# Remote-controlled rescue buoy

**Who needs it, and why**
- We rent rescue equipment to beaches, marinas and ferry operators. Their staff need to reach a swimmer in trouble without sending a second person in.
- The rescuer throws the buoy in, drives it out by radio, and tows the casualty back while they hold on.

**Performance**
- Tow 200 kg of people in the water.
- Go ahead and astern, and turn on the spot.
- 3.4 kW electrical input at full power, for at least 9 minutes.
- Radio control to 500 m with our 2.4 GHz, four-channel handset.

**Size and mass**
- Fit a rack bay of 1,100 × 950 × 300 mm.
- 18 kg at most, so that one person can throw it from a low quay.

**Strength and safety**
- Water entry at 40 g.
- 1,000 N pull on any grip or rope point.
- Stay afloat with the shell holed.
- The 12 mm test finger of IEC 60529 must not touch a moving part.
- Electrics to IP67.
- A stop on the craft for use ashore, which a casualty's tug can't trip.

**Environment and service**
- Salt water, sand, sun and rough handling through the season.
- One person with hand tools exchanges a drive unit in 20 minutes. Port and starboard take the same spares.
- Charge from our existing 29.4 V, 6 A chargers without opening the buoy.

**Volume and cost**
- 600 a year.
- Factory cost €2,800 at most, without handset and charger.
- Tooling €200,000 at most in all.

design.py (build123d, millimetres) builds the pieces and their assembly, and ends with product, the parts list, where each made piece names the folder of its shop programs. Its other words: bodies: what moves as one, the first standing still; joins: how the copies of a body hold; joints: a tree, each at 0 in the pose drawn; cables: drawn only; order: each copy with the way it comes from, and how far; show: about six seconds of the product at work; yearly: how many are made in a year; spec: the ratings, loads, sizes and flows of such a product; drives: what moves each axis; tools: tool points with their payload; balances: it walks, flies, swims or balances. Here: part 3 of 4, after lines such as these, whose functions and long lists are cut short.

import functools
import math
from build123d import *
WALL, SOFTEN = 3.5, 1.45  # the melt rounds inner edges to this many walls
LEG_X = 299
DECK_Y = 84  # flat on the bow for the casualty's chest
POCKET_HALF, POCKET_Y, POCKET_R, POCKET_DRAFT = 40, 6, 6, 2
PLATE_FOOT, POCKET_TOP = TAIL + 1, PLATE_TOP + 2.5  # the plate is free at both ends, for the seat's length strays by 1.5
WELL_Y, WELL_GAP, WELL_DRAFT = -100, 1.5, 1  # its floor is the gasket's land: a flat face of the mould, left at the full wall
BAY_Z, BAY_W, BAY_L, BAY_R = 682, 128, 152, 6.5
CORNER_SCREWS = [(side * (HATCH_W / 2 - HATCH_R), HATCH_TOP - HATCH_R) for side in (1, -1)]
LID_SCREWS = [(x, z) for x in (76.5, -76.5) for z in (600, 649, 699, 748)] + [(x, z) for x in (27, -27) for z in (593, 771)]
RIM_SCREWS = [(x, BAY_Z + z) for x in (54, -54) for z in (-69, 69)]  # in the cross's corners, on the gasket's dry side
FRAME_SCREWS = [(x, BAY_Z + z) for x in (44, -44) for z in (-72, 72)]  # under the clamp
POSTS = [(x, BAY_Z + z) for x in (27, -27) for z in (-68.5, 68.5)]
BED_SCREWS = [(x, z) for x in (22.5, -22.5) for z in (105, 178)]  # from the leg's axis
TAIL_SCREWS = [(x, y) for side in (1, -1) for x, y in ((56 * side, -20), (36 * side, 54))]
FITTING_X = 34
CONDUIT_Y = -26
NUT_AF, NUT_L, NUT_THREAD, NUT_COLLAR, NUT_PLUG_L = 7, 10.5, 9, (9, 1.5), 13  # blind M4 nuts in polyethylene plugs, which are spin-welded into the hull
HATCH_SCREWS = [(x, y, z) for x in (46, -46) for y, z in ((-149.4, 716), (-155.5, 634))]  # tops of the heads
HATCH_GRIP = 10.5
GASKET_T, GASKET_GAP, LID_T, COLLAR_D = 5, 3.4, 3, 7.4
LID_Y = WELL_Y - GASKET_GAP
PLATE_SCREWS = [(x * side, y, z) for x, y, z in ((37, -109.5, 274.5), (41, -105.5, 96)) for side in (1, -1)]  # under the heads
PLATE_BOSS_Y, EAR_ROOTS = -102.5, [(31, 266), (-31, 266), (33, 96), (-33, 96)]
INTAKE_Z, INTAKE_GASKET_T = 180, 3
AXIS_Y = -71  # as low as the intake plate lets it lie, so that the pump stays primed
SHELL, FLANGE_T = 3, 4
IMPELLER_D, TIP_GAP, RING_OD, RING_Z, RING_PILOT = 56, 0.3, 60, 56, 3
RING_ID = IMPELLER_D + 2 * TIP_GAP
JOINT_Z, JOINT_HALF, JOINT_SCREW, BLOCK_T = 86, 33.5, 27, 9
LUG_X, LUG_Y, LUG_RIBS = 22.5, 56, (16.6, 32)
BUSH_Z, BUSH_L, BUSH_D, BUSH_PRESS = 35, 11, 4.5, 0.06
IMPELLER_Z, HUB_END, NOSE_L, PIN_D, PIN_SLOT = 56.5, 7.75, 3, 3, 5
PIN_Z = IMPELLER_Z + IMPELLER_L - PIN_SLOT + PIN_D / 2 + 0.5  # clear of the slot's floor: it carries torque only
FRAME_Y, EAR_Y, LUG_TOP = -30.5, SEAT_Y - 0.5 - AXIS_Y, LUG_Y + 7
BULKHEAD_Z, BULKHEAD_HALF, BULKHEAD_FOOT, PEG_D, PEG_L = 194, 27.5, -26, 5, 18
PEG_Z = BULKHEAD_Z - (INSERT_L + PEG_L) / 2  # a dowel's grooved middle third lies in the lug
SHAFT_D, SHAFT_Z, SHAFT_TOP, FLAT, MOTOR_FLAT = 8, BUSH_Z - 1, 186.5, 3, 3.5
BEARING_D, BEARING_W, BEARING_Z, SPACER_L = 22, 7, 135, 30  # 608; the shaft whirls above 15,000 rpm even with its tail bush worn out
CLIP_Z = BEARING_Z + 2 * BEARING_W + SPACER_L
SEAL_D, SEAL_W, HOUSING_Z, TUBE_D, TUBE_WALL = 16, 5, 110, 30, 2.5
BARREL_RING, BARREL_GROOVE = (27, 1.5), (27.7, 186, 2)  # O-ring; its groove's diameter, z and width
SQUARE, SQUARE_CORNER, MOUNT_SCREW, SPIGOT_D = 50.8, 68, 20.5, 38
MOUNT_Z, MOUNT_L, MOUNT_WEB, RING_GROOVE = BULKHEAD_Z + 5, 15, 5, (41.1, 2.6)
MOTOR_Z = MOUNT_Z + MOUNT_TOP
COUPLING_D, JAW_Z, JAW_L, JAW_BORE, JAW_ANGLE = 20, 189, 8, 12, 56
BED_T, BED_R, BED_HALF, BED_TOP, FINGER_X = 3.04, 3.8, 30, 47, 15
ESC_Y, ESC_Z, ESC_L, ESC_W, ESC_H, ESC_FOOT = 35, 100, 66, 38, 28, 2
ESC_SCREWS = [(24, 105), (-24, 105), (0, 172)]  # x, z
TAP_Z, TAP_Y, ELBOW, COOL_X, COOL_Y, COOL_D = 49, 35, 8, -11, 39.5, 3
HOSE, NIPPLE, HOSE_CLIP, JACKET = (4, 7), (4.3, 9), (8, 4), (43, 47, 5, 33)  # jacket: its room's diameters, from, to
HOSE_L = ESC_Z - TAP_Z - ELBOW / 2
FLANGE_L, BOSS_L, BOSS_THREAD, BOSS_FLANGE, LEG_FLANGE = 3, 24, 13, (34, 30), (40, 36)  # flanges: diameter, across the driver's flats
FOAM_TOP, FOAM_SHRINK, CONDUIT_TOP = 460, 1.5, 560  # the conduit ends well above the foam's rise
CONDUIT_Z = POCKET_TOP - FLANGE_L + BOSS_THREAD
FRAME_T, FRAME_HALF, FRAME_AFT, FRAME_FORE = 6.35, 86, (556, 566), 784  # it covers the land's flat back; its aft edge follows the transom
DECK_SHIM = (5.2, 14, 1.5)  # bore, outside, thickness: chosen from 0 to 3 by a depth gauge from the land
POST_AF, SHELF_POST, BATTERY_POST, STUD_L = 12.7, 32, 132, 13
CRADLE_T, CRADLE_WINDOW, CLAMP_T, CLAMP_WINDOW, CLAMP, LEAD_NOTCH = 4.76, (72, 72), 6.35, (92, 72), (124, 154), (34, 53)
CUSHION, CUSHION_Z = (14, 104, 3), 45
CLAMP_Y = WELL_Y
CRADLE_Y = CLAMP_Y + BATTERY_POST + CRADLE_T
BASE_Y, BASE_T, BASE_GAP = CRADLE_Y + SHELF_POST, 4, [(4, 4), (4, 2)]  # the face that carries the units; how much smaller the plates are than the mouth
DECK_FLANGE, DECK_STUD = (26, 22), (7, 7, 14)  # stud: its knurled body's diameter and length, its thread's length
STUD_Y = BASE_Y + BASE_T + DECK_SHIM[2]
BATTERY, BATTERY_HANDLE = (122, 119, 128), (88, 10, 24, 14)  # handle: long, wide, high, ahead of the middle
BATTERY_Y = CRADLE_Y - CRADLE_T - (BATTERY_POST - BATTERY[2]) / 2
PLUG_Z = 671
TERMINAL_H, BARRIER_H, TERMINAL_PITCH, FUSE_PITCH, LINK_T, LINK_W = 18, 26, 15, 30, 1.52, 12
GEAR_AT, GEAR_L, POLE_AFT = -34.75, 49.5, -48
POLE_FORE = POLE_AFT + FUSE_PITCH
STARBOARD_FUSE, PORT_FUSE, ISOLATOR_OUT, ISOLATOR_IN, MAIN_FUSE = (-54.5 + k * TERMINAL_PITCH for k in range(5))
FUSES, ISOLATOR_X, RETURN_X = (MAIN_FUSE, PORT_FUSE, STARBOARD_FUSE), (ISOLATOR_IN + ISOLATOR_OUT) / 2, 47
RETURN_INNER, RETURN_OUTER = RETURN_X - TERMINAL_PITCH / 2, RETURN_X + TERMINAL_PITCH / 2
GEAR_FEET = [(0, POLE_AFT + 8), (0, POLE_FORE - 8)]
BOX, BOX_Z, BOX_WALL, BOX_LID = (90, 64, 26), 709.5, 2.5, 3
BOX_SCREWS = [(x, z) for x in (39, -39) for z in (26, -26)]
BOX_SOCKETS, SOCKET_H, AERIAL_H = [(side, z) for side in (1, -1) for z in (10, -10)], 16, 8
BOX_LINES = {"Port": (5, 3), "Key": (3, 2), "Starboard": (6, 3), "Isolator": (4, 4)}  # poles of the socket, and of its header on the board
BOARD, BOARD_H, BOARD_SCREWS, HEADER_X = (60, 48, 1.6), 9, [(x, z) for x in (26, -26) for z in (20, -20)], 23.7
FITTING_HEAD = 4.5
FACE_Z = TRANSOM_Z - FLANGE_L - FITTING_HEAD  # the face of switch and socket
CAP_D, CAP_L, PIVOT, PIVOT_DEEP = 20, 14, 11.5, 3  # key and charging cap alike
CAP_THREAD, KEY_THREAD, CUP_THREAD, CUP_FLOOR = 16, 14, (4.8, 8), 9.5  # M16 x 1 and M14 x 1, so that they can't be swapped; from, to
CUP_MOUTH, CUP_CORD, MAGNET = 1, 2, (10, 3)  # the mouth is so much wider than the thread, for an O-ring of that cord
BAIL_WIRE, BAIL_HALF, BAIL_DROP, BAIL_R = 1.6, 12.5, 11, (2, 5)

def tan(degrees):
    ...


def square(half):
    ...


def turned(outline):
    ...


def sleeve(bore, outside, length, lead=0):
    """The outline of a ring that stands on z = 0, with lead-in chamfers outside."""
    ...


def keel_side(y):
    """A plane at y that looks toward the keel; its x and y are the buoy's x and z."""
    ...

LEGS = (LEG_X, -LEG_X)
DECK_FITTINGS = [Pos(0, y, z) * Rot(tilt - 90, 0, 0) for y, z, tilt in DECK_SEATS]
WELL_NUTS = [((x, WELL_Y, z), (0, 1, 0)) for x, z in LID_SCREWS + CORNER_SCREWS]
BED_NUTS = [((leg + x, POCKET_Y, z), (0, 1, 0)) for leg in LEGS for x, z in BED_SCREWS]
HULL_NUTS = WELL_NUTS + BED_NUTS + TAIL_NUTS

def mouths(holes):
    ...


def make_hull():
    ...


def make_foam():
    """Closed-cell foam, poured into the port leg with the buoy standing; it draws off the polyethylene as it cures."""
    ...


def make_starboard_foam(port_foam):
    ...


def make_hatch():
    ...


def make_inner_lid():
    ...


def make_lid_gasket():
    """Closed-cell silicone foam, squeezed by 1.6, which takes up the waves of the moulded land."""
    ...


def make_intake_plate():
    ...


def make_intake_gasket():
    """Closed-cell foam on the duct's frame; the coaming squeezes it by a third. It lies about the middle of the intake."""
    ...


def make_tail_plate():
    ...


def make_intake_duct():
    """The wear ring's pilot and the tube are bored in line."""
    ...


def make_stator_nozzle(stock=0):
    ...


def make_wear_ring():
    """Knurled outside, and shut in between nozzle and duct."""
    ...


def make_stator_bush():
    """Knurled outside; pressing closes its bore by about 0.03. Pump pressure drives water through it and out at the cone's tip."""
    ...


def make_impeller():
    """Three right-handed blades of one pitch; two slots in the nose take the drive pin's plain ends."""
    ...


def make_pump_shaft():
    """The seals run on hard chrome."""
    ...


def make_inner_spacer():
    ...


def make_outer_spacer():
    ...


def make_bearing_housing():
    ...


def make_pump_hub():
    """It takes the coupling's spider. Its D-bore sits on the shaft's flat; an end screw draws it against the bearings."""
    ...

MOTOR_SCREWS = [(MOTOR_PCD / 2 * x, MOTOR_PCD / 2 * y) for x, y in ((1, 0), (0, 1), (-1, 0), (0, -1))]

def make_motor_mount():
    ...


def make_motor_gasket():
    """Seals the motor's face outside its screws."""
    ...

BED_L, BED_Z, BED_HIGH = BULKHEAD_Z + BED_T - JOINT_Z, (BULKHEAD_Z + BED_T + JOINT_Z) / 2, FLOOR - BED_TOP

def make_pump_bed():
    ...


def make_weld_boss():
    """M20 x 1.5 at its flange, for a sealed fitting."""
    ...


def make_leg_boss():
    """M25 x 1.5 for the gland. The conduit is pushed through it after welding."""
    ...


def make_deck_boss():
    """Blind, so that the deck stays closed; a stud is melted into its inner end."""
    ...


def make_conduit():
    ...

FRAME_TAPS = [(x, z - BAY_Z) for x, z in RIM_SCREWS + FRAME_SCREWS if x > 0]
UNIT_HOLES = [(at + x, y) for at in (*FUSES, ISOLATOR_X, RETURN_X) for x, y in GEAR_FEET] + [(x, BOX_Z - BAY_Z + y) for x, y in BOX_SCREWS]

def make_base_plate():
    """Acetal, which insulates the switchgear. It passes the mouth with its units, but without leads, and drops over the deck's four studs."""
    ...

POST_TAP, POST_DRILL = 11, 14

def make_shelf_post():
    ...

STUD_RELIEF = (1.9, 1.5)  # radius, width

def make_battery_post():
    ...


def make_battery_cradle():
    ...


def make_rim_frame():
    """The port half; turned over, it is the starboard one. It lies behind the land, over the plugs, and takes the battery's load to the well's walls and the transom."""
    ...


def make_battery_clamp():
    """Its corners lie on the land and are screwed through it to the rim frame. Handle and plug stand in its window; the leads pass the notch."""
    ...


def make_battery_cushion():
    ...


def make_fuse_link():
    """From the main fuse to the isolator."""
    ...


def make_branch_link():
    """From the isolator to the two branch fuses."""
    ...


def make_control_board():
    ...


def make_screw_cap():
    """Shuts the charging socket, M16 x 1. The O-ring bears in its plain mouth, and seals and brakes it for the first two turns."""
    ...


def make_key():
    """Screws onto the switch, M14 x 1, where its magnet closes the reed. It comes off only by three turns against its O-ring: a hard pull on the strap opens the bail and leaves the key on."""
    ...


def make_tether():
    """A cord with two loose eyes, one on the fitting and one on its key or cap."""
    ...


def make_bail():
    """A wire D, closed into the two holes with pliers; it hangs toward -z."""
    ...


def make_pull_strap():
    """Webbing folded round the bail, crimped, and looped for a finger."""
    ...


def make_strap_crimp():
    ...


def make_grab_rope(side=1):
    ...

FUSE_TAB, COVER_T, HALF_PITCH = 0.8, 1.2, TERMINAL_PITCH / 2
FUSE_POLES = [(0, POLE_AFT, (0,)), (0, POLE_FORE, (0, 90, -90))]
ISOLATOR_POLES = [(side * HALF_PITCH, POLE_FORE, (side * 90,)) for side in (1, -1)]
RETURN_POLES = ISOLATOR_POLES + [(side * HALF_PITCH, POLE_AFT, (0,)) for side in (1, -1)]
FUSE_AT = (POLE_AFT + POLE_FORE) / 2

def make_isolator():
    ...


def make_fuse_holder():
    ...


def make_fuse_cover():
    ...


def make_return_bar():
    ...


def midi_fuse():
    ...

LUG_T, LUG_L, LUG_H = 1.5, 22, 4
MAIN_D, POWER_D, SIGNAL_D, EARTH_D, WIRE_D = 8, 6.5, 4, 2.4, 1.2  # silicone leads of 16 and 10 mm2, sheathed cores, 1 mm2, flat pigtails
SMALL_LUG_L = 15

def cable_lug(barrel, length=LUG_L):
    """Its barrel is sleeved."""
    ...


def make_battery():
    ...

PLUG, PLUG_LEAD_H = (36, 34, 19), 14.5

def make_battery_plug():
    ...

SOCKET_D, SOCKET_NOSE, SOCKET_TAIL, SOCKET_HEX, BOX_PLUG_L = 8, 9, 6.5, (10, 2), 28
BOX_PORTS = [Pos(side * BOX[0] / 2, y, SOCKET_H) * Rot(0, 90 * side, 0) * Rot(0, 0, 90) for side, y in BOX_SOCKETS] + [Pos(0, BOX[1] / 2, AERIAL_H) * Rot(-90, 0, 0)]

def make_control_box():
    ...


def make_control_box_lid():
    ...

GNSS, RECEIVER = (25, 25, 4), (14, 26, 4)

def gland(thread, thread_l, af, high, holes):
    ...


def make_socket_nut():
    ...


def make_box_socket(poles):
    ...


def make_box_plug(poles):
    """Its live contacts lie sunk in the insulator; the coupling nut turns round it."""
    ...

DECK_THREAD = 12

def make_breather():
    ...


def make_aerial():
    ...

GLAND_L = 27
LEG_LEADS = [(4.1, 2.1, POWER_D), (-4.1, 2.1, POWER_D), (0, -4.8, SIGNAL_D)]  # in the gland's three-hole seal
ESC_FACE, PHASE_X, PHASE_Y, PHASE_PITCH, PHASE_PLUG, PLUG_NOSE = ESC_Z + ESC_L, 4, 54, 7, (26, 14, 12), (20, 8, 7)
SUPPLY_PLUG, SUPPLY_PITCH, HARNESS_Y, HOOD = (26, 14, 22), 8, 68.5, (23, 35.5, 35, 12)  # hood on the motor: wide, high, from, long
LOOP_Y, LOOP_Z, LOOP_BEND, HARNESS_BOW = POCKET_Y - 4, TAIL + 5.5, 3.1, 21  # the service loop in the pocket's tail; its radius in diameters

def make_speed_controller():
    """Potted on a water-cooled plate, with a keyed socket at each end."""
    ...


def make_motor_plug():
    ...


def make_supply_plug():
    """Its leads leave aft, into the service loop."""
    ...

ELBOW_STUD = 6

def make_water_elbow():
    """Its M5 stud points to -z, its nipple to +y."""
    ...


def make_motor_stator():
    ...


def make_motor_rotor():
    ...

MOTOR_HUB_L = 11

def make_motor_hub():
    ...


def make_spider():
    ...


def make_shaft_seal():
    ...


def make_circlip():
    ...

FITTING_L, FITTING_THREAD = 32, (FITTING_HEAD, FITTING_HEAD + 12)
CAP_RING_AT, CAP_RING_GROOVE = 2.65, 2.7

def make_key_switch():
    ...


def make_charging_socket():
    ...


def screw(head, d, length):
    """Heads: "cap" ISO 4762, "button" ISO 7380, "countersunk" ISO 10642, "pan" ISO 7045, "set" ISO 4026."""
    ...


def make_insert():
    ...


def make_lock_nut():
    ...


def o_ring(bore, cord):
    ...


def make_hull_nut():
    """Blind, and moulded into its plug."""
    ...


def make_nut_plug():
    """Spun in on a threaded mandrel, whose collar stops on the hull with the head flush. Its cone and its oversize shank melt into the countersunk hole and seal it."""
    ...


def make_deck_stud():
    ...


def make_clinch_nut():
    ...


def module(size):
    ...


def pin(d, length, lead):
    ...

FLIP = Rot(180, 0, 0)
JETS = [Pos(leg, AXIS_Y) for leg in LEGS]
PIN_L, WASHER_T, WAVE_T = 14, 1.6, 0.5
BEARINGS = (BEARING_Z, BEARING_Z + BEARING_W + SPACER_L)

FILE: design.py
BOSS_Z = POCKET_TOP - FLANGE_L
GNSS_X, RECEIVER_X, WIRE_OUT = -5.5, 15, 5.5  # on the floor of the control box; their wires rise beside them
HOSES = [Pos(0, COOL_Y, ESC_Z - HOSE_L), Pos(COOL_X, COOL_Y, ESC_FACE)]


def on_jets(*places):
    return [jet * place for jet in JETS for place in places]


def bay(y, x=0, z=BAY_Z):
    """A place in the bay, its z toward the keel."""
    return keel_side(y).location * Pos(x, z)


def in_pockets(y, spots):
    return [bay(y, leg + x, z) for leg in LEGS for x, z in spots]


def terminal(x, y, turn=0, over=0):
    """A place on a terminal of the switchgear."""
    return bay(BASE_Y) * Pos(x, y, TERMINAL_H + over) * Rot(0, 0, turn)


IN_BOX = bay(BASE_Y, 0, BOX_Z)
CAPS = [Pos(x, 0, FACE_Z) for x in (FITTING_X, -FITTING_X)]
ON_DECK = [seat * Pos(0, 0, FLANGE_L) for seat in DECK_FITTINGS]
BAIL_Z = FACE_Z - PIVOT
STRAP_AT = Pos(FITTING_X, 0, BAIL_Z - BAIL_DROP)
CUSHIONS = ([bay(y) * Pos(0, side * CUSHION_Z) * Rot(0, 0, 90) for y in (CRADLE_Y - CRADLE_T, CLAMP_Y + CUSHION[2]) for side in (1, -1)]  # under and over the battery
            + [Pos(x, BATTERY_Y - BATTERY[2] / 2, BAY_Z) * Rot(turn, 0, 0) * Pos(0, 0, BATTERY[1] / 2) for turn in (0, 180) for x, _ in POSTS[::2]])  # against the posts
# Lugs: x, y, turn. Battery plus and minus lie 34 apart; each pair of jet leads is port first.
BATTERY_LUGS = [(MAIN_FUSE, POLE_AFT, 0), (RETURN_INNER, POLE_AFT, 0)]
JET_LUGS = [(PORT_FUSE, POLE_AFT, 0), (STARBOARD_FUSE, POLE_AFT, 0), (RETURN_OUTER, POLE_FORE, 90), (RETURN_OUTER, POLE_AFT, 0)]
CONTROL_LUG = (RETURN_INNER, POLE_FORE, -90)
CONTACTS = ([terminal(x, POLE_FORE, over=LINK_T) for x in (*FUSES, ISOLATOR_IN, ISOLATOR_OUT)]
            + [terminal(*lug, over=LUG_T) for lug in (*BATTERY_LUGS, *JET_LUGS, CONTROL_LUG)])

if __name__ == "__main__":
    hull, foam, hatch, inner_lid, lid_gasket = make_hull(), make_foam(), make_hatch(), make_inner_lid(), make_lid_gasket()
    starboard_foam, port_rope, starboard_rope = make_starboard_foam(foam), make_grab_rope(1), make_grab_rope(-1)
    intake_plate, tail_plate, duct, nozzle = make_intake_plate(), make_tail_plate(), make_intake_duct(), make_stator_nozzle()
    wear_ring, bush, impeller, shaft = make_wear_ring(), make_stator_bush(), make_impeller(), make_pump_shaft()
    inner_spacer, outer_spacer = make_inner_spacer(), make_outer_spacer()
    housing, mount, motor_gasket, bed = make_bearing_housing(), make_motor_mount(), make_motor_gasket(), make_pump_bed()
    boss, leg_boss, deck_boss, conduit = make_weld_boss(), make_leg_boss(), make_deck_boss(), make_conduit()
    base_plate, fuse_link, branch_link = make_base_plate(), make_fuse_link(), make_branch_link()
    shelf_post, battery_post, cradle, clamp, cushion = make_shelf_post(), make_battery_post(), make_battery_cradle(), make_battery_clamp(), make_battery_cushion()
    board, cap, key, bail, tether, intake_gasket = make_control_board(), make_screw_cap(), make_key(), make_bail(), make_tether(), make_intake_gasket()
    stator, rotor, pump_hub, motor_hub, spider = make_motor_stator(), make_motor_rotor(), make_pump_hub(), make_motor_hub(), make_spider()
    controller, motor_plug, supply_plug = make_speed_controller(), make_motor_plug(), make_supply_plug()
    seal, circlip, lock_nut, elbow = make_shaft_seal(), make_circlip(), make_lock_nut(), make_water_elbow()
    hose, hose_clip = turned(sleeve(*HOSE, HOSE_L)), turned(sleeve(HOSE[1] - 0.2, *HOSE_CLIP))
    isolator, fuse_holder, fuse_cover, return_bar = make_isolator(), make_fuse_holder(), make_fuse_cover(), make_return_bar()
    main_fuse, branch_fuse, breather, aerial = midi_fuse(), midi_fuse(), make_breather(), make_aerial()
    main_lug, leg_lug, small_lug, wave_washer = cable_lug(7.8), cable_lug(6.5), cable_lug(3.5, SMALL_LUG_L), turned(sleeve(5.3, 10, WAVE_T))
    battery, battery_plug, box, box_lid = make_battery(), make_battery_plug(), make_control_box(), make_control_box_lid()
    box_sockets, box_plugs = ([make(poles) for poles, _ in BOX_LINES.values()] for make in (make_box_socket, make_box_plug))
    aerial_socket, aerial_plug, socket_nut = make_box_socket(2), make_box_plug(2), make_socket_nut()
    strap, crimp, deck_stud, clinch_nut = make_pull_strap(), make_strap_crimp(), make_deck_stud(), make_clinch_nut()
    hull_nut, nut_plug, rim_frame, deck_shim = make_hull_nut(), make_nut_plug(), make_rim_frame(), turned(sleeve(*DECK_SHIM))
    key_switch, socket, leg_gland = make_key_switch(), make_charging_socket(), gland(25, 10, 29, GLAND_L, LEG_LEADS)
    key_ring, cap_ring = o_ring(KEY_THREAD - CUP_CORD, CUP_CORD), o_ring(CAP_THREAD - CUP_CORD, CUP_CORD)
    inner_ring, outer_ring = turned(sleeve(SHAFT_D, 12.5, BEARING_W)), turned(sleeve(12.5, BEARING_D, BEARING_W, 0.3))
    washer, mount_ring, barrel_ring = turned(sleeve(6.4, 12, WASHER_T)), o_ring(SPIGOT_D, 2), o_ring(*BARREL_RING)
    drive_pin, magnet, gnss, receiver = pin(PIN_D, PIN_L, 0.3), pin(*MAGNET, 0.15), module(GNSS), module(RECEIVER)
    insert, dowel = make_insert(), pin(PEG_D, PEG_L, 0.5)
    button_m4x8, button_m4x10, button_m4x12, button_m4x16 = (screw("button", 4, length) for length in (8, 10, 12, 16))
    button_m5x16, pan_m3x6, pan_m5x8 = screw("button", 5, 16), screw("pan", 3, 6), screw("pan", 5, 8)

    cap_m4x10, cap_m4x12, cap_m4x25, cap_m5x10 = screw("cap", 4, 10), screw("cap", 4, 12), screw("cap", 4, 25), screw("cap", 5, 10)
    sunk_m4x10, sunk_m4x16, set_m4x5 = screw("countersunk", 4, 10), screw("countersunk", 4, 16), screw("set", 4, 5)

    assembly = Compound(children=[
        Location() * hull,  # Hull-1
        Location() * foam,  # Port foam-1
        Location() * starboard_foam,  # Starboard foam-1
        *[place * nut_plug for place in mouths(HULL_NUTS)],  # Nut plug
        *[place * hull_nut for place in mouths(HULL_NUTS)],  # Hull nut
        *[place * boss for place in [spot * Pos(0, 0, FITTING_HEAD) for spot in CAPS] + [seat * FLIP for seat in ON_DECK]],  # Weld boss
        *[bay(DECK_Y, x, z) * deck_boss for x, z in POSTS],  # Deck boss
        *[bay(STUD_Y, x, z) * deck_stud for x, z in POSTS],  # Deck stud
        *[bay(STUD_Y, x, z) * deck_shim for x, z in POSTS],  # Deck shim
        *[place * rim_frame for place in (bay(WELL_Y + WALL + FRAME_T), bay(WELL_Y + WALL) * Rot(0, 180, 0))],  # Rim frame
        *[bay(WELL_Y, x, z) * sunk_m4x10 for x, z in FRAME_SCREWS],  # Frame screw
        ON_DECK[0] * breather,  # Breather-1
        ON_DECK[1] * aerial,  # Aerial-1
        *[Pos(leg, CONDUIT_Y, BOSS_Z) * leg_boss for leg in LEGS],  # Leg boss
        *[Pos(leg, CONDUIT_Y, CONDUIT_Z) * conduit for leg in LEGS],  # Conduit
        *[Pos(leg, CONDUIT_Y, BOSS_Z) * FLIP * leg_gland for leg in LEGS],  # Leg gland
        # The two water jets, port first
        *[place * bed for place in in_pockets(POCKET_Y, [(0, BED_Z)])],  # Pump bed
        *[place * clinch_nut for place in on_jets(*[Pos(x, LUG_Y, JOINT_Z + BED_T) for x in (LUG_X, -LUG_X)])],  # Clinch nut
        *[place * button_m4x10 for place in in_pockets(POCKET_Y - BED_T, BED_SCREWS)],  # Bed screw
        *[jet * duct for jet in JETS],  # Intake duct
        *[place * insert for place in on_jets(*[Pos(x, y, JOINT_Z) * FLIP for x, y in square(JOINT_SCREW)], *[Pos(x, y, BULKHEAD_Z) for x, y in square(MOUNT_SCREW)])],  # Duct insert
        *[place * insert for place in in_pockets(PLATE_BOSS_Y, [(x, z) for x, _, z in PLATE_SCREWS])],  # Frame insert
        *[place * dowel for place in on_jets(*[Pos(x, LUG_Y, PEG_Z) for x in (LUG_X, -LUG_X)])],  # Dowel
        *[place * insert for place in on_jets(*[bay(ESC_Y, x, z) * FLIP for x, z in ESC_SCREWS])],  # Controller insert
        *[jet * controller for jet in JETS],  # Speed controller
        *[place * button_m4x8 for place in on_jets(*[bay(ESC_Y + ESC_FOOT, x, z) * FLIP for x, z in ESC_SCREWS])],  # Controller screw
        *[place * motor_plug for place in on_jets(Pos(PHASE_X, PHASE_Y, ESC_FACE))],  # Motor plug
        *[place * supply_plug for place in on_jets(Pos(0, PHASE_Y, ESC_Z) * Rot(0, 180, 0))],  # Supply plug
        *[place * elbow for place in on_jets(bay(TAP_Y, 0, TAP_Z) * Rot(0, 180, 0))],  # Water elbow
        *[place * hose for place in on_jets(*HOSES)],  # Cooling hose
        *[place * hose_clip for place in on_jets(*[run * Pos(0, 0, z) for run in HOSES for z in (2, HOSE_L - HOSE_CLIP[1] - 2)])],  # Hose clip
        *[jet * housing for jet in JETS],  # Bearing housing
        *[place * barrel_ring for place in on_jets(Pos(0, 0, BARREL_GROOVE[1] + BARREL_GROOVE[2] / 2))],  # Barrel O-ring
        *[place * seal for place in on_jets(Pos(0, 0, HOUSING_Z + 1 + SEAL_W), Pos(0, 0, HOUSING_Z + 1))],  # Shaft seal
        *[jet * shaft for jet in JETS],  # Pump shaft
        *[place * inner_ring for place in on_jets(*[Pos(0, 0, z) for z in BEARINGS])],  # Bearing inner ring
        *[place * outer_ring for place in on_jets(*[Pos(0, 0, z) for z in BEARINGS])],  # Bearing outer ring
        *[place * inner_spacer for place in on_jets(Pos(0, 0, BEARING_Z + BEARING_W))],  # Inner spacer
        *[place * outer_spacer for place in on_jets(Pos(0, 0, BEARING_Z + BEARING_W))],  # Outer spacer
        *[place * circlip for place in on_jets(Pos(0, 0, CLIP_Z))],  # Circlip
        *[place * pump_hub for place in on_jets(Pos(0, 0, JAW_Z))],  # Pump hub
        *[place * cap_m4x10 for place in on_jets(Pos(0, 0, JAW_Z))],  # Hub screw
        *[place * spider for place in on_jets(Pos(0, 0, JAW_Z))],  # Spider
        *[place * motor_hub for place in on_jets(Pos(0, 0, JAW_Z + JAW_L))],  # Motor hub
        *[place * set_m4x5 for place in on_jets(Pos(MOTOR_FLAT + 5, 0, JAW_Z + JAW_L + MOTOR_HUB_L / 2) * Rot(0, 90, 0))],  # Set screw
        *[place * mount for place in on_jets(Pos(0, 0, MOUNT_Z))],  # Motor mount
        *[place * mount_ring for place in on_jets(Pos(0, 0, MOUNT_Z + RING_GROOVE[1] / 2))],  # Mount O-ring
        *[place * motor_gasket for place in on_jets(Pos(0, 0, MOUNT_Z + MOUNT_L))],  # Motor gasket
        *[place * stator for place in on_jets(Pos(0, 0, MOTOR_Z))],  # Motor stator
        *[place * rotor for place in on_jets(Pos(0, 0, MOTOR_Z))],  # Motor rotor
        *[place * cap_m4x12 for place in on_jets(*[Pos(x, y, MOUNT_Z + MOUNT_L - MOUNT_WEB) * FLIP for x, y in MOTOR_SCREWS])],  # Motor screw
        *[place * cap_m4x25 for place in on_jets(*[Pos(x, y, MOUNT_Z + MOUNT_L) for x, y in square(MOUNT_SCREW)])],  # Mount screw
        *[place * drive_pin for place in on_jets(Pos(-PIN_L / 2, 0, PIN_Z) * Rot(0, 90, 0))],  # Drive pin
        *[place * impeller for place in on_jets(Pos(0, 0, IMPELLER_Z))],  # Impeller
        *[place * washer for place in on_jets(Pos(0, 0, IMPELLER_Z - WASHER_T))],  # Impeller washer
        *[place * lock_nut for place in on_jets(Pos(0, 0, IMPELLER_Z - WASHER_T) * FLIP)],  # Impeller nut
        *[jet * nozzle for jet in JETS],  # Stator nozzle
        *[place * wear_ring for place in on_jets(Pos(0, 0, RING_Z))],  # Wear ring
        *[place * bush for place in on_jets(Pos(0, 0, BUSH_Z))],  # Stator bush
        *[place * cap_m4x10 for place in on_jets(*[Pos(x, y, JOINT_Z - FLANGE_T) * FLIP for x, y in square(JOINT_SCREW)])],  # Nozzle screw
        *[place * cap_m5x10 for place in on_jets(*[Pos(x, LUG_Y, JOINT_Z - FLANGE_T) * FLIP for x in (LUG_X, -LUG_X)])],  # Lug screw
        *[Pos(leg, 0) * tail_plate for leg in LEGS],  # Tail plate
        *[Pos(leg + x, y) * FLIP * sunk_m4x10 for leg in LEGS for x, y in TAIL_SCREWS],  # Tail screw
        *[place * intake_gasket for place in in_pockets(AXIS_Y + FRAME_Y - SHELL, [(0, INTAKE_Z)])],  # Intake gasket
        *[Pos(leg, 0) * intake_plate for leg in LEGS],  # Intake plate
        *[bay(y, leg + x, z) * button_m4x12 for leg in LEGS for x, y, z in PLATE_SCREWS[:2]],  # Upper plate screw
        *[bay(y, leg + x, z) * button_m4x8 for leg in LEGS for x, y, z in PLATE_SCREWS[2:]],  # Lower plate screw
        # The bay, from the deck to the hatch
        bay(BASE_Y + BASE_T) * base_plate,  # Base plate-1
        bay(BASE_Y, ISOLATOR_X) * isolator,  # Isolator-1
        bay(BASE_Y, RETURN_X) * return_bar,  # Return bar-1
        *[bay(BASE_Y, x) * fuse_holder for x in FUSES],  # Fuse holder
        terminal(MAIN_FUSE, FUSE_AT, over=-FUSE_TAB) * main_fuse,  # Main fuse-1
        *[terminal(x, FUSE_AT, over=-FUSE_TAB) * branch_fuse for x in FUSES[1:]],  # Branch fuse
        terminal((MAIN_FUSE + ISOLATOR_IN) / 2, POLE_FORE) * fuse_link,  # Fuse link-1
        terminal(PORT_FUSE, POLE_FORE) * branch_link,  # Branch link-1
        *[terminal(*lug) * main_lug for lug in BATTERY_LUGS],  # Battery lug
        *[terminal(*lug) * leg_lug for lug in JET_LUGS],  # Cable lug
        terminal(*CONTROL_LUG) * small_lug,  # Control lug-1
        *[place * wave_washer for place in CONTACTS],  # Terminal washer
        *[place * Pos(0, 0, WAVE_T) * pan_m5x8 for place in CONTACTS],  # Terminal screw
        *[bay(BASE_Y - BARRIER_H, x) * fuse_cover for x in FUSES],  # Fuse cover
        IN_BOX * box,  # Control box-1
        IN_BOX * BOX_PORTS[0] * box_sockets[0],  # Port box socket-1
        IN_BOX * BOX_PORTS[1] * box_sockets[1],  # Key box socket-1
        IN_BOX * BOX_PORTS[2] * box_sockets[2],  # Starboard box socket-1
        IN_BOX * BOX_PORTS[3] * box_sockets[3],  # Isolator box socket-1
        IN_BOX * BOX_PORTS[-1] * aerial_socket,  # Aerial socket-1
        *[IN_BOX * port * Pos(0, 0, -BOX_WALL) * FLIP * socket_nut for port in BOX_PORTS],  # Socket nut
        IN_BOX * BOX_PORTS[0] * box_plugs[0],  # Port box plug-1
        IN_BOX * BOX_PORTS[1] * box_plugs[1],  # Key box plug-1
        IN_BOX * BOX_PORTS[2] * box_plugs[2],  # Starboard box plug-1
        IN_BOX * BOX_PORTS[3] * box_plugs[3],  # Isolator box plug-1
        IN_BOX * BOX_PORTS[-1] * aerial_plug,  # Aerial plug-1
        IN_BOX * Pos(GNSS_X, 0, BOX_WALL) * gnss,  # Satellite receiver-1
        IN_BOX * Pos(RECEIVER_X, 0, BOX_WALL) * receiver,  # Radio receiver-1
        IN_BOX * Pos(0, 0, BOARD_H) * board,  # Control board-1
        *[IN_BOX * Pos(x, y, BOARD_H + BOARD[2]) * pan_m3x6 for x, y in BOARD_SCREWS],  # Board screw
        IN_BOX * Pos(0, 0, BOX[2]) * box_lid,  # Control box lid-1
        *[IN_BOX * Pos(x, y, BOX[2] + BOX_LID) * button_m4x8 for x, y in BOX_SCREWS],  # Box screw
        *[bay(BASE_Y + BASE_T) * Pos(x, y) * FLIP * button_m4x10 for x, y in UNIT_HOLES],  # Unit screw
        *[bay(BASE_Y, x, z) * shelf_post for x, z in POSTS],  # Shelf post
        bay(CRADLE_Y) * cradle,  # Battery cradle-1
        *[bay(CRADLE_Y - CRADLE_T, x, z) * battery_post for x, z in POSTS],  # Battery post
        *[place * cushion for place in CUSHIONS],  # Battery cushion
        bay(BATTERY_Y) * battery,  # Battery-1
        bay(CLAMP_Y) * clamp,  # Battery clamp-1
        *[bay(CLAMP_Y - CLAMP_T, x, z) * button_m5x16 for x, z in POSTS],  # Clamp screw
        *[bay(CLAMP_Y - CLAMP_T, x, z) * button_m4x16 for x, z in RIM_SCREWS],  # Rim screw
        bay(BATTERY_Y - BATTERY[2], 0, PLUG_Z) * battery_plug,  # Battery plug-1
        bay(WELL_Y) * lid_gasket,  # Lid gasket-1
        bay(LID_Y) * inner_lid,  # Inner lid-1
        *[bay(y + HATCH_GRIP, x, z) * insert for x, y, z in HATCH_SCREWS],  # Lid insert
        *[bay(LID_Y - LID_T, x, z) * button_m4x12 for x, z in LID_SCREWS],  # Lid screw
        Location() * hatch,  # Hatch-1
        *[bay(y, x, z) * sunk_m4x16 for x, y, z in HATCH_SCREWS],  # Hatch screw
        *[bay(WELL_Y - WALL, x, z) * button_m4x10 for x, z in CORNER_SCREWS],  # Corner screw
        # In the U, and along the flanks
        CAPS[0] * key_switch,  # Key switch-1
        CAPS[1] * socket,  # Charging socket-1
        CAPS[0] * FLIP * key,  # Key-1
        CAPS[0] * Pos(0, 0, -CUP_FLOOR - MAGNET[1]) * magnet,  # Key magnet-1
        CAPS[0] * Pos(0, 0, -CAP_RING_AT) * key_ring,  # Key O-ring-1
        CAPS[1] * FLIP * cap,  # Screw cap-1
        CAPS[1] * Pos(0, 0, -CAP_RING_AT) * cap_ring,  # Cap O-ring-1
        *[spot * tether for spot in CAPS],  # Tether
        *[spot * Pos(0, 0, -PIVOT) * bail for spot in CAPS],  # Bail
        STRAP_AT * strap,  # Pull strap-1
        STRAP_AT * crimp,  # Strap crimp-1
        Location() * port_rope,  # Port rope-1
        Location() * starboard_rope,  # Starboard rope-1
    ])


# ---------------------------------------------------------------- The product
def copies(name, first, last=None):
    return [f"{name}-{k}" for k in range(first, (last or first) + 1)]


def of_jet(n, name, each=1):
    """The copies of a piece that belong to jet n: 1 is port, 2 starboard."""
    return copies(name, (n - 1) * each + 1, n * each)


def made(name, material, finish, **more):
    return {name: {"folder": name.lower().replace(" ", "_"), "material": material, "finish": finish, **more}}


def unit(name, bought, material, finish, grams, *threads, **more):
    return {name: {"bought": bought, "material": material, "finish": finish, "grams": grams, **({"threads": list(threads)} if threads else {}), **more}}


def stock(size, *names):
    return {name: {"bought": size, "material": "stainless steel 316", "finish": "stainless steel"} for name in names}


def thread(male, d, pitch, start, end):
    return {"male": male, "d": d, "pitch": pitch, "from": [round(v, 2) for v in start], "to": [round(v, 2) for v in end]}


def tapped(d, pitch, spots, z0, z1):
    return [thread(False, d, pitch, (x, y, z0), (x, y, z1)) for x, y in spots]


def power_threads(poles, high=TERMINAL_H):
    return tapped(4, 0.7, GEAR_FEET, 0, 7) + tapped(5, 0.8, [pole[:2] for pole in poles], high, high - 8)


def lead(d, colour, *corners, bend=None):
    """A cable along straight runs, with its corners rounded."""
    points, bend = [Vector(p) for p in corners], bend or 3.7 * d
    through = [(points[0], points[1] - points[0])]
    for a, b, c in zip(points, points[1:], points[2:]):
        u, v = (b - a).normalized(), (c - b).normalized()
        angle, across = u.get_angle(v), (v - u * u.dot(v)).normalized()
        start, steps = b - u * bend * tan(angle / 2), math.ceil(angle / 31)
        for t in (math.radians(angle * k / steps) for k in range(steps + 1)):
            through.append((start + (u * math.sin(t) + across * (1 - math.cos(t))) * bend, u * math.cos(t) + across * math.sin(t)))
    through.append((points[-1], points[-1] - points[-2]))
    return {"d": d, "finish": f"{colour} rubber", "through": [["hull", [round(x, 2) for x in p], [round(x, 3) for x in way.normalized()]] for p, way in through]}


def at(place, x=0, y=0, z=0):
    return tuple((place * Pos(x, y, z)).position)


def from_lug(lug, run):
    """Where a lead leaves its lug, and a point further on."""
    return [at(terminal(*lug), 0, -LUG_L - on, LUG_H) for on in (0, run)]


def from_plug(port, run):
    return [at(IN_BOX * BOX_PORTS[port], z=SOCKET_HEX[1] + BOX_PLUG_L + on) for on in (0, run)]


def leg_leads(side):
    """Supply pair and signal lead from the bay, down the conduit, to one supply plug; and the three phases from motor plug to motor.
    A tape draws them up the conduit to the bay's mouth, where their lugs and plug are put on. With the gland tight, a bow over the controller and
    a loop in the pocket's tail let the plug come right out at the tail, or the jet out of its pocket while it is plugged."""
    leg, roof, plug_y = side * LEG_X, AXIS_Y + HARNESS_Y, AXIS_Y + PHASE_Y

    def down_leg(colour, in_bay, hole, lane):
        (hole_x, hole_y, d), x, bow = hole, leg + lane * SUPPLY_PITCH, (lane or 1) * HARNESS_BOW
        way, r = (leg + hole_x, CONDUIT_Y - hole_y), LOOP_BEND * d
        low, middle = LOOP_Y - 2 * r - 0.5, (ESC_Z + BULKHEAD_Z) / 2 - 5
        over = [(x, MOTOR_Z + 2), (x, middle + 36), (x + bow, middle + 9), (x + bow, middle - 9), (x, middle - 36), (x, ESC_Z - 5)]
        loop = [(LOOP_Y, JOINT_Z - 10), (LOOP_Y, LOOP_Z), (low, LOOP_Z), (low, LOOP_Z + 1.5 * r), (plug_y, LOOP_Z + 2.5 * r), (plug_y, ESC_Z - SUPPLY_PLUG[2])]
        return lead(d, colour, *in_bay, (*way, CONDUIT_TOP + 36 + 1.5 * side * hole_x), (*way, BOSS_Z - GLAND_L - 8),
                    *[(across, roof, z) for across, z in over], *[(x, y, z) for y, z in loop], bend=r)

    def phase(x):
        low, hood = AXIS_Y + HOOD[1] - 5, MOTOR_Z + HOOD[2]
        return lead(POWER_D, "blue", (x, AXIS_Y + PHASE_Y, ESC_FACE + PHASE_PLUG[2]), (x, AXIS_Y + PHASE_Y, BULKHEAD_Z - 6), (x, low, hood - 24), (x, low, hood))

    if side > 0:
        plus = [*from_lug(JET_LUGS[0], 48), (40, 34, 566), (150, 15, 580), (215, 0, 592)]
        minus = [*from_lug(JET_LUGS[2], 50), (215, 0, 608)]
    else:
        plus = [*from_lug(JET_LUGS[1], 28), (-140, 30, 592), (-215, 0, 608)]
        minus = [*from_lug(JET_LUGS[3], 38), (-40, 56, 574), (-130, 20, 574), (-215, 0, 592)]
    return [down_leg("red", plus, LEG_LEADS[1], -1), down_leg("black", minus, LEG_LEADS[0], 1),
            down_leg("grey", [*from_plug(1 - side, 55), (side * 240, 20, 610)], LEG_LEADS[2], 0),
            *[phase(leg + PHASE_X + k * PHASE_PITCH) for k in (-1, 0, 1)]]


def bay_leads():
    plug_y, plug_z, edge = BATTERY_Y - BATTERY[2] - PLUG_LEAD_H, PLUG_Z - 6 - PLUG[1] / 2, BAY_Z - BAY_L / 2 + 5.5
    back, gear, low = FACE_Z + FITTING_L, BAY_Z + GEAR_AT - GEAR_L / 2, BASE_Y - 7
    lug, lane = at(terminal(*CONTROL_LUG), 0, -SMALL_LUG_L, 2.5), MAIN_FUSE + 9.7
    return [*[lead(MAIN_D, colour, *from_lug(end, 26), (end[0], -10, 586), (x, -60, edge), (x, plug_y, edge), (x, plug_y, plug_z), bend=25.5)
              for colour, end, x in zip(("red", "black"), BATTERY_LUGS, (-2, 10))],
            lead(SIGNAL_D, "grey", (-FITTING_X, 0, back), (-FITTING_X, 0, 574), (-12, -55, edge), (-12, plug_y, edge), (-12, plug_y, plug_z), bend=24),
            lead(SIGNAL_D, "grey", *from_plug(1, 20), (95, -20, 690), (90, -8, 604), (FITTING_X, 0, 576), (FITTING_X, 0, back)),
            lead(SIGNAL_D, "grey", *from_plug(3, 20), (-95, low, 592), (-14, low, 592), (-14, low, gear)),
            lead(EARTH_D, "black", lug, (lane, *lug[1:]), (lane, low, 630), (lane, low, 594), (-6, low, 594), (-6, low, gear)),
            lead(SIGNAL_D, "black", *from_plug(4, 50), at(ON_DECK[1], z=-DECK_THREAD - 45), at(ON_DECK[1], z=-DECK_THREAD))]


def box_leads():
    """Pigtails from the sockets to the board's headers and to the receivers' aerial inputs, and from the receivers to the board."""
    top, floor, inner = BOARD_H + BOARD[2], BOX_WALL + GNSS[2] / 2, [side / 2 - SOCKET_TAIL for side in BOX[:2]]
    runs = [[(side * x, y, z) for x, z in ((inner[0], SOCKET_H), (inner[0] - 3, SOCKET_H), (HEADER_X + 7.2, top + 12), (HEADER_X, top + 12), (HEADER_X, top))] for side, y in BOX_SOCKETS]
    runs += [[(x, 0, floor), (x + side * WIRE_OUT, 0, floor), (x + side * WIRE_OUT, 0, BOARD_H)] for x, side in ((GNSS_X - GNSS[0] / 2, -1), (RECEIVER_X + RECEIVER[0] / 2, 1))]
    runs += [[(start, inner[1], AERIAL_H - 2), (start, inner[1] - 3, AERIAL_H - 2), (end, long / 2 + 3, floor), (end, long / 2, floor)]
             for start, end, long in ((-2, GNSS_X, GNSS[1]), (2, RECEIVER_X - 5, RECEIVER[1]))]
    return [lead(WIRE_D, "grey", *[at(IN_BOX, *point) for point in run]) for run in runs]


AFT, FORWARD, KEEL, DECK, PORT = [0, 0, -1], [0, 0, 1], [0, -1, 0], [0, 1, 0], [1, 0, 0]
DECK_WAYS = [[round(v, 4) for v in seat.z_axis.direction] for seat in DECK_FITTINGS]


def put(names, way=None, travel=None, **more):
    return {"put": [names] if isinstance(names, str) else names, **({"from": way, "travel": travel} if way else {}), **more}


def group(name, *steps):
    return {"group": name, "steps": list(steps)}


def jet_steps(n):
    """One water jet is built on the bench, run in a tank, and goes into its pocket whole."""
    def own(name, each=1):
        return of_jet(n, name, each)

    inner, outer, seals, inserts = own("Bearing inner ring", 2), own("Bearing outer ring", 2), own("Shaft seal", 2), own("Duct insert", 8)
    hoses, clips = own("Cooling hose", 2), own("Hose clip", 4)
    return [
        group(f"bed {n}", put(own("Pump bed")), put(own("Clinch nut", 2), FORWARD, 10)),
        put(f"@bed {n}", KEEL, 160), put(own("Bed screw", 4), KEEL, 160),
        group(f"controller {n}", put(own("Speed controller")), put(hoses[0], AFT, 15), put(clips[1], AFT, 55), put(clips[0], AFT, 15),
              put(hoses[1], FORWARD, 15), put(clips[2], FORWARD, 55), put(clips[3], FORWARD, 15)),
        group(f"shaft {n}", put(own("Pump shaft")), put([inner[0], outer[0]], FORWARD, 60),
              put(own("Inner spacer") + own("Outer spacer"), FORWARD, 50), put([inner[1], outer[1]], FORWARD, 25)),
        group(f"motor {n}", put(own("Motor stator") + own("Motor rotor")), put(own("Motor hub"), AFT, 20), put(own("Set screw"), PORT, 30),
              put(own("Motor gasket"), AFT, 35), put(own("Motor mount"), AFT, 35), put(own("Motor screw", 4), AFT, 40), put(own("Mount O-ring"), AFT, 20)),
        group(f"cartridge {n}", put(own("Bearing housing")), put(seals[0], AFT, 20), put(seals[1], AFT, 15), put(f"@shaft {n}", FORWARD, 180),
              put(own("Circlip"), FORWARD, 30), put(own("Pump hub"), FORWARD, 30), put(own("Hub screw"), FORWARD, 30), put(own("Spider"), FORWARD, 20),
              put(own("Drive pin"), PORT, 45), put(own("Barrel O-ring"), AFT, 160), put(f"@motor {n}", FORWARD, 25)),
        group(f"nozzle {n}", put(own("Stator nozzle")), put(own("Stator bush"), FORWARD, 60), put(own("Wear ring"), FORWARD, 40), put(own("Water elbow"), DECK, 40)),
        group(f"jet {n}", put(own("Intake duct")), put(inserts[:4], AFT, 15), put(inserts[4:] + own("Dowel", 2), FORWARD, 15), put(own("Frame insert", 4), KEEL, 15),
              put(own("Controller insert", 3), DECK, 40), put(f"@controller {n}", DECK, 50), put(own("Controller screw", 3), DECK, 40),
              put(f"@cartridge {n}", FORWARD, 260), put(own("Mount screw", 4), FORWARD, 100), put(own("Motor plug"), path=[[0, 0, 8], [0, 30, 0]]),
              put(own("Impeller"), AFT, 60), put(own("Impeller washer"), AFT, 30),
              put(own("Impeller nut"), AFT, 30), put(f"@nozzle {n}", AFT, 60), put(own("Nozzle screw", 4), AFT, 100)),
        put(f"@jet {n}", path=[[0, 0, -8], [0, -140, 0]]), put(own("Lug screw", 2), AFT, 110), put(own("Supply plug"), AFT, 106),  # through the open tail; its loop follows it in
        put(own("Tail plate"), AFT, 20), put(own("Tail screw", 4), AFT, 20),
        put(own("Intake gasket"), KEEL, 40), put(own("Intake plate"), KEEL, 50), put(own("Upper plate screw", 2) + own("Lower plate screw", 2), KEEL, 50)]


def frame_step(n, side):
    """A half of the rim frame slides in aslant through the mouth, moves aside, and swings down over the plugs."""
    lean, run = 14, 320
    return put(f"Rim frame-{n}", turn={"at": [0, WELL_Y + WALL + FRAME_T, 300], "axis": [-1, 0, 0], "angle": lean},
               path=[[-side * FRAME_HALF / 2, 0, 82], [0, -71, 0], [0, -round(run * tan(lean), 1), -run], [0, -100, 0]])


def on_box(kind, side):
    """The sockets or plugs in one side wall of the control box."""
    return [f"{line} box {kind}-1" for line, (wall, _) in zip(BOX_LINES, BOX_SOCKETS) if wall == side]


def box_connectors():
    """Each socket's pigtail is too short to reach any header but its own."""
    pairs = {}
    for line, (poles, header) in BOX_LINES.items():
        pairs |= unit(f"{line} box socket", f"keyed {poles}-pole panel socket M8, IP67, with a pigtail of {header} cores and a JST PHR-{header} plug", "brass C360", "nickel", 6, *SOCKET_THREADS)
        pairs |= unit(f"{line} box plug", f"keyed {poles}-pole cable plug M8, IP67, 30 V {3 if poles < 6 else 1.5} A", "PA6", BLACK, 5, PLUG_THREAD)
    return pairs


def rotor_body(n):
    return [copy for name in ("Pump shaft", "Inner spacer", "Pump hub", "Hub screw", "Spider", "Motor hub", "Set screw", "Motor rotor", "Drive pin",
                              "Impeller", "Impeller washer", "Impeller nut") for copy in of_jet(n, name)] + of_jet(n, "Bearing inner ring", 2)


def joined(names, to, how):
    return [[name, to, how] for name in names]


def jet_joins(n):
    return [*joined(of_jet(n, "Duct insert", 8) + of_jet(n, "Frame insert", 4) + of_jet(n, "Controller insert", 3), f"Intake duct-{n}", "press"),  # melted in
            *joined(of_jet(n, "Dowel", 2), f"Intake duct-{n}", "press"), [f"Intake gasket-{n}", f"Intake duct-{n}", "glue"],
            *joined(of_jet(n, "Clinch nut", 2), f"Pump bed-{n}", "press"), *joined(of_jet(n, "Shaft seal", 2), f"Bearing housing-{n}", "press"),
            *joined([f"Wear ring-{n}", f"Stator bush-{n}"], f"Stator nozzle-{n}", "press"), [f"Drive pin-{n}", f"Pump shaft-{n}", "press"],
            *joined([f"Motor plug-{n}", f"Supply plug-{n}"], f"Speed controller-{n}", "press"),  # they latch, and are pulled by hand
            *joined(of_jet(n, "Cooling hose", 2), f"Speed controller-{n}", "press"),
            *[[clip, of_jet(n, "Cooling hose", 2)[k // 2], "clamp"] for k, clip in enumerate(of_jet(n, "Hose clip", 4))],
            [f"Leg boss-{n}", "Hull-1", "weld"], [f"Conduit-{n}", f"Leg boss-{n}", "press"]]


ORANGE, RED, BLACK = "#ff4a08 plastic", "#ee1608 plastic", "black plastic"
MOTOR = "sealed brushless inrunner motor with water jacket 50 x 62, leads 10 mm2, 25 V 1500 W, 520 rpm/V, 110 A peak, IP68"
FOAM, ROPE = "two-part polyurethane resin, poured, rising to a rigid closed-cell fill of 40 kg/m3", "braided polyester rope 8 mm, 1.2 m"
BOX_NAME = "polycarbonate enclosure 90 x 64 x 29, IP67, with sealed lid"
HOLDER = "MIDI fuse holder 200 A with barriers and clip-on cover"
SPIN_INSERT = "spin-weld insert M4: polyethylene plug 12.3 x 13 with a 90 degree head of 16.3, moulded over a blind stainless nut"
SIDES = {1: "port", 2: "starboard"}
RPM, NUTS, KEEL_NUTS = 11500, len(HULL_NUTS), len(WELL_NUTS + BED_NUTS)
POST_THREADS = [thread(False, 5, 0.8, (0, 0, z), (0, 0, z + way * POST_TAP)) for z, way in ((0, 1), (SHELF_POST, -1), (BATTERY_POST, -1))]
FITTING_THREAD_M20 = thread(True, 20, 1.5, (0, 0, FITTING_THREAD[0]), (0, 0, FITTING_THREAD[1]))
DECK_THREAD_M20 = thread(True, 20, 1.5, (0, 0, 0), (0, 0, -DECK_THREAD))
SOCKET_THREADS = [thread(True, SOCKET_D, 1, (0, 0, 0), (0, 0, -SOCKET_TAIL)), thread(True, SOCKET_D, 1, (0, 0, SOCKET_HEX[1]), (0, 0, SOCKET_NOSE))]
PLUG_THREAD = thread(False, SOCKET_D, 1, (0, 0, SOCKET_HEX[1]), (0, 0, SOCKET_NOSE))
LINK_SCREWS = len(CONTACTS) - len(BATTERY_LUGS + JET_LUGS) - 1

product = {
    "name": "Remote-controlled rescue buoy with twin water jets",
    "yearly": 600,
    "pieces": {
        **made("Hull", "HDPE", ORANGE), **made("Hatch", "ASA", ORANGE), **made("Intake plate", "ASA", RED), **made("Tail plate", "ASA", RED),
        **made("Inner lid", "PC", "clear"), **made("Lid gasket", "foam", "grey foam"), **made("Intake gasket", "foam", "black foam"),
        **made("Weld boss", "HDPE", ORANGE, threads=tapped(20, 1.5, [(0, 0)], 0, BOSS_THREAD)), **made("Deck boss", "HDPE", ORANGE),
        **made("Leg boss", "HDPE", ORANGE, threads=tapped(25, 1.5, [(0, 0)], 0, BOSS_THREAD)), **made("Conduit", "HDPE", BLACK),

        **made("Intake duct", "PBT-GF30", BLACK), **made("Stator nozzle", "PBT-GF30", BLACK, threads=[thread(False, 5, 0.8, (0, TAP_Y, TAP_Z), (0, RING_ID / 2, TAP_Z))]),
        **made("Wear ring", "stainless steel 316", "stainless steel"),
        **made("Stator bush", "acetal (POM)", "white plastic"), **made("Impeller", "aluminium 6061-T6", "anodised aluminium"),
        **made("Pump shaft", "stainless steel 316", "stainless steel"), **made("Inner spacer", "stainless steel 316", "stainless steel"),
        **made("Outer spacer", "stainless steel 316", "stainless steel"), **made("Pump hub", "aluminium 6061-T6", "anodised aluminium"),
        **made("Bearing housing", "aluminium 6061-T6", "anodised aluminium"), **made("Motor mount", "aluminium 6061-T6", "anodised aluminium"),
        **made("Motor gasket", "rubber NBR", "black rubber"), **made("Pump bed", "aluminium 5052-H32", "aluminium"),
        **made("Base plate", "acetal (POM)", "white plastic"), **made("Fuse link", "copper", "tin"), **made("Branch link", "copper", "tin"),
        **made("Shelf post", "aluminium 6061-T6", "aluminium", threads=POST_THREADS[:2]),
        **made("Battery post", "aluminium 6061-T6", "aluminium", threads=[POST_THREADS[2], thread(True, 5, 0.8, (0, 0, -STUD_RELIEF[1]), (0, 0, -STUD_L))]),
        **made("Battery cradle", "aluminium 6061-T6", "aluminium"), **made("Battery clamp", "aluminium 6061-T6", "aluminium"),
        **made("Rim frame", "aluminium 6061-T6", "aluminium", threads=tapped(4, 0.7, FRAME_TAPS, 0, FRAME_T)),
        **made("Battery cushion", "foam", "black foam"), **made("Control board", "FR4", "green"),
        **made("Key", "stainless steel 316", "stainless steel", threads=tapped(KEY_THREAD, 1, [(0, 0)], *CUP_THREAD)), **made("Bail", "stainless steel 316", "stainless steel"),
        **made("Screw cap", "stainless steel 316", "stainless steel", threads=tapped(CAP_THREAD, 1, [(0, 0)], *CUP_THREAD)),
        **unit("Port foam", FOAM, "resin", "cream plastic", 350), **unit("Starboard foam", FOAM, "resin", "cream plastic", 350),
        **unit("Port rope", ROPE, "fabric", "#f2402a fabric", 50), **unit("Starboard rope", ROPE, "fabric", "#f2402a fabric", 50),
        **unit("Pull strap", "polyester webbing 15 x 1.2", "fabric", "black fabric", 3),
        **unit("Strap crimp", "lanyard crimp for 15 mm webbing", "stainless steel 304", "stainless steel", 3),
        **unit("Tether", "braided polyester keeper cord 1.2 mm with two spliced eyes", "fabric", "black fabric", 0.3),
        **unit("Motor stator", MOTOR, "aluminium 6061-T6", "black paint", 370, *tapped(4, 0.7, MOTOR_SCREWS, 0, 8)),
        **unit("Motor rotor", MOTOR, "stainless steel 420", "stainless steel", 150),
        **unit("Spider", "polyurethane spider for a 20 mm jaw coupling, 3 N m", "TPU", "red rubber", 1),
        **unit("Motor hub", "hub of a 20 mm jaw coupling, 8 mm bore", "aluminium 7075-T6", "aluminium", 9,
               thread(False, 4, 0.7, (SHAFT_D / 2, 0, MOTOR_HUB_L / 2), (COUPLING_D / 2, 0, MOTOR_HUB_L / 2))),
        **unit("Shaft seal", "rotary shaft lip seal 8 x 16 x 5, FKM, stainless spring, packed with marine grease", "rubber FKM", "black rubber", 1.5),
        **unit("Circlip", "internal circlip DIN 472 22 x 1", "stainless spring steel 301", "stainless steel", 1, flexible=True),
        **unit("Speed controller", "reversible sensorless brushless speed controller 30 V 120 A, water-cooled, opto-isolated, with governor and current limit, potted, IP68",
               "aluminium 6061-T6", "black paint", 210),
        **unit("Motor plug", "sealed keyed latching 3-pole motor plug, 120 A", "PA6", BLACK, 12),
        **unit("Supply plug", "sealed keyed latching plug with return outlet, 2 poles 120 A and 3 signal poles", "PA6", "yellow plastic", 30),
        **unit("Water elbow", "swivel elbow M5 with O-ring, for hose of 4", "stainless steel 316", "stainless steel", 4, thread(True, 5, 0.8, (0, 0, 0), (0, 0, -ELBOW_STUD))),
        **unit("Cooling hose", "silicone hose 4 x 7, 47 long", "silicone", "blue rubber", 1.4),
        **unit("Hose clip", "spring hose clip 7", "stainless spring steel 301", "stainless steel", 0.4, flexible=True),
        **unit("Battery", "lithium-ion battery 7S 25.2 V 24 Ah, 150 A, 250 A peak, sealed, with handle, protection board, thermistor and a charging port behind a 10 A fuse and a diode",
               "ABS", "blue plastic", 4000),
        **unit("Battery plug", "sealed keyed latching battery plug, 2 poles 150 A (250 A peak) and 2 poles 10 A", "PA6", "yellow plastic", 35),
        **unit("Isolator", "solid-state battery isolator 30 V 250 A with precharge, earth lead and a fused 2 A tap", "PA6", BLACK, 80, *power_threads(ISOLATOR_POLES)),
        **unit("Fuse holder", HOLDER, "PA6", BLACK, 22, *power_threads(FUSE_POLES, TERMINAL_H - FUSE_TAB)), **unit("Fuse cover", HOLDER, "PA6", "red plastic", 1.5),
        **unit("Main fuse", "MIDI bolt-down fuse 32 V 150 A", "copper", "tin", 6), **unit("Branch fuse", "MIDI bolt-down fuse 32 V 80 A", "copper", "tin", 6),
        **unit("Return bar", "insulated bus bar 250 A with barriers, 4 x M5", "PA6", BLACK, 50, *power_threads(RETURN_POLES)),
        **unit("Control lug", "insulated crimp cable lug 1 mm2 x M5", "copper", "tin", 1.5),
        **unit("Battery lug", "insulated crimp cable lug 16 mm2 x M5", "copper", "tin", 6), **unit("Cable lug", "insulated crimp cable lug 10 mm2 x M5", "copper", "tin", 4),
        **unit("Control box", BOX_NAME, "PC", "light grey plastic", 52, *tapped(4, 0.7, BOX_SCREWS, 0, 7), *tapped(4, 0.7, BOX_SCREWS, BOX[2], BOX[2] - 7),
               *tapped(3, 0.5, BOARD_SCREWS, BOARD_H, BOARD_H - 6)),
        **box_connectors(),
        **unit("Aerial socket", "keyed twin coaxial panel socket M8, IP67, with pigtails", "brass C360", "nickel", 6, *SOCKET_THREADS),
        **unit("Aerial plug", "keyed twin coaxial cable plug M8, IP67", "PA6", BLACK, 5, PLUG_THREAD),
        **unit("Socket nut", "lock nut M8 x 1, 10 across flats", "brass C360", "nickel", 0.6, *tapped(SOCKET_D, 1, [(0, 0)], 0, SOCKET_HEX[1])),
        **unit("Breather", "membrane vent plug M20 x 1.5 with O-ring, IP68", "PA6", BLACK, 6, DECK_THREAD_M20),
        **unit("Aerial", "through-hole dome aerial M20 x 1.5 with O-ring, GNSS and 2.4 GHz, IP68", "ASA", BLACK, 25, DECK_THREAD_M20),
        **unit("Control box lid", BOX_NAME, "PC", "light grey plastic", 23),
        **unit("Satellite receiver", "GNSS receiver module, 5 V 50 mA", "FR4", "beige plastic", 5),
        **unit("Radio receiver", "2.4 GHz 4-channel radio receiver, 5 V 100 mA", "ABS", BLACK, 4),
        **unit("Leg gland", "cable gland M25 x 1.5 with O-ring and a three-hole seal, IP68", "PA6", BLACK, 18, thread(True, 25, 1.5, (0, 0, 0), (0, 0, -10))),
        **unit("Key switch", "magnetic kill switch M20 with O-ring and a nose M14 x 1 for its key, reed contact, 30 V 0.5 A, IP68", "stainless steel 316", "stainless steel", 45, FITTING_THREAD_M20,
               thread(True, KEY_THREAD, 1, *[(0, 0, -z) for z in CUP_THREAD])),
        **unit("Charging socket", "2-pole charging socket M20 with O-ring, 30 V 10 A, IP68", "stainless steel 316", "stainless steel", 40, FITTING_THREAD_M20,
               thread(True, CAP_THREAD, 1, *[(0, 0, -z) for z in CUP_THREAD])),
        **unit("Nut plug", SPIN_INSERT, "HDPE", ORANGE, 1),
        **unit("Hull nut", SPIN_INSERT, "stainless steel 316", "stainless steel", 2.6, *tapped(4, 0.7, [(0, 0)], 0, NUT_THREAD)),
        **unit("Deck stud", "heat-set stud M5 x 14 with a knurled body", "stainless steel 303", "stainless steel", 3.8, thread(True, 5, 0.8, (0, 0, 0), (0, 0, DECK_STUD[2]))),
        **unit("Deck shim", "shim washer 5.2 x 14, from a set of 0.5 to 3 thick in steps of 0.5", "stainless steel 316", "stainless steel", 1.6),
        **unit("Dowel", "centre-grooved pin ISO 8742 5 x 18", "stainless steel 316", "stainless steel", 2.8),
        **unit("Drive pin", "centre-grooved pin ISO 8742 3 x 14", "stainless steel 316", "stainless steel", 0.8),
        "Mount O-ring": {"bought": "ORING 38x2"}, "Barrel O-ring": {"bought": "ORING 27x1.5"}, "Cap O-ring": {"bought": "ORING 14x2"},
        "Key O-ring": {"bought": "ORING 12x2"}, "Key magnet": {"bought": "MAGNET 10x3"},
        **{name: {"bought": "INSERT M4x5"} for name in ("Duct insert", "Frame insert", "Controller insert", "Lid insert")},
        **{name: {"bought": "BEARING 608", "material": "stainless steel 420"} for name in ("Bearing inner ring", "Bearing outer ring")},  # sealed both sides
        **stock("CLINCH M5", "Clinch nut"), **stock("DIN137 M5", "Terminal washer"), **stock("ISO7089 M6", "Impeller washer"), **stock("ISO7040 M6", "Impeller nut"),
        # All screws but the terminals' have a nylon locking patch
        **stock("ISO7380 M4x8", "Lower plate screw", "Controller screw", "Box screw"), **stock("ISO7380 M4x10", "Unit screw", "Bed screw", "Corner screw"),
        **stock("ISO7380 M4x12", "Upper plate screw", "Lid screw"), **stock("ISO7380 M4x16", "Rim screw"), **stock("ISO7380 M5x16", "Clamp screw"),
        **stock("ISO4762 M4x10", "Hub screw", "Nozzle screw"), **stock("ISO4762 M4x12", "Motor screw"), **stock("ISO4762 M4x25", "Mount screw"),
        **stock("ISO4762 M5x10", "Lug screw"), **stock("ISO10642 M4x10", "Tail screw", "Frame screw"), **stock("ISO10642 M4x16", "Hatch screw"),
        **stock("ISO7045 M3x6", "Board screw"), **stock("ISO7045 M5x8", "Terminal screw"), **stock("ISO4026 M4x5", "Set screw"),
    },
    "bodies": {"hull": ["Hull-1"], **{f"{side} rotor": rotor_body(n) for n, side in SIDES.items()}},
    "joins": [
        *joined(copies("Nut plug", 1, NUTS) + copies("Weld boss", 1, 4) + copies("Deck boss", 1, 4), "Hull-1", "weld"),
        *[[f"Deck stud-{n}", f"Deck boss-{n}", "press"] for n in range(1, 5)],  # melted in
        *[[f"Fuse cover-{n}", f"Fuse holder-{n}", "snap"] for n in range(1, 4)],
        *jet_joins(1), *jet_joins(2), *joined(copies("Battery cushion", 5, 8), "Battery-1", "glue"),
        *joined(copies("Lid insert", 1, 4), "Inner lid-1", "press"),  # melted in
        *joined(["Satellite receiver-1", "Radio receiver-1"], "Control box-1", "glue"), *joined(copies("Battery cushion", 1, 2), "Battery cradle-1", "glue"),
        *joined(copies("Battery cushion", 3, 4), "Battery clamp-1", "glue"), ["Strap crimp-1", "Pull strap-1", "crimp"],
        ["Battery plug-1", "Battery-1", "press"],  # it latches, and is pulled by hand
        ["Key magnet-1", "Key-1", "glue"], ["Bail-1", "Key-1", "linked"], ["Bail-2", "Screw cap-1", "linked"],
        *[[f"Tether-{n}", end, "tie"] for n, ends in ((1, ("Key switch-1", "Key-1")), (2, ("Charging socket-1", "Screw cap-1"))) for end in ends],
    ],
    "joints": [{"name": f"{side} impeller", "type": "hinge", "on": "hull", "moves": f"{side} rotor", "at": [LEGS[n - 1], AXIS_Y, BEARING_Z], "axis": FORWARD}
               for n, side in SIDES.items()],
    # Direct drive at 0.018 N m per ampere: 68 A rated, 110 A peak. The controllers govern the top speed, where a jet takes 65 A.
    "drives": [{"joint": f"{side} impeller", "by": [f"Motor stator-{n}", f"Motor rotor-{n}"], "rated": 1.25, "peak": 2, "speed": 6 * RPM} for n, side in SIDES.items()],
    "tools": [{"on": "Hull-1", "at": [0, DECK_Y, BAY_Z], "payload_kg": 200}],  # not carried: people who hold on and are towed in the water
    "balances": True,  # it swims keel down, with both pumps under water; if it capsizes, the gyro stops them, so that they don't run dry
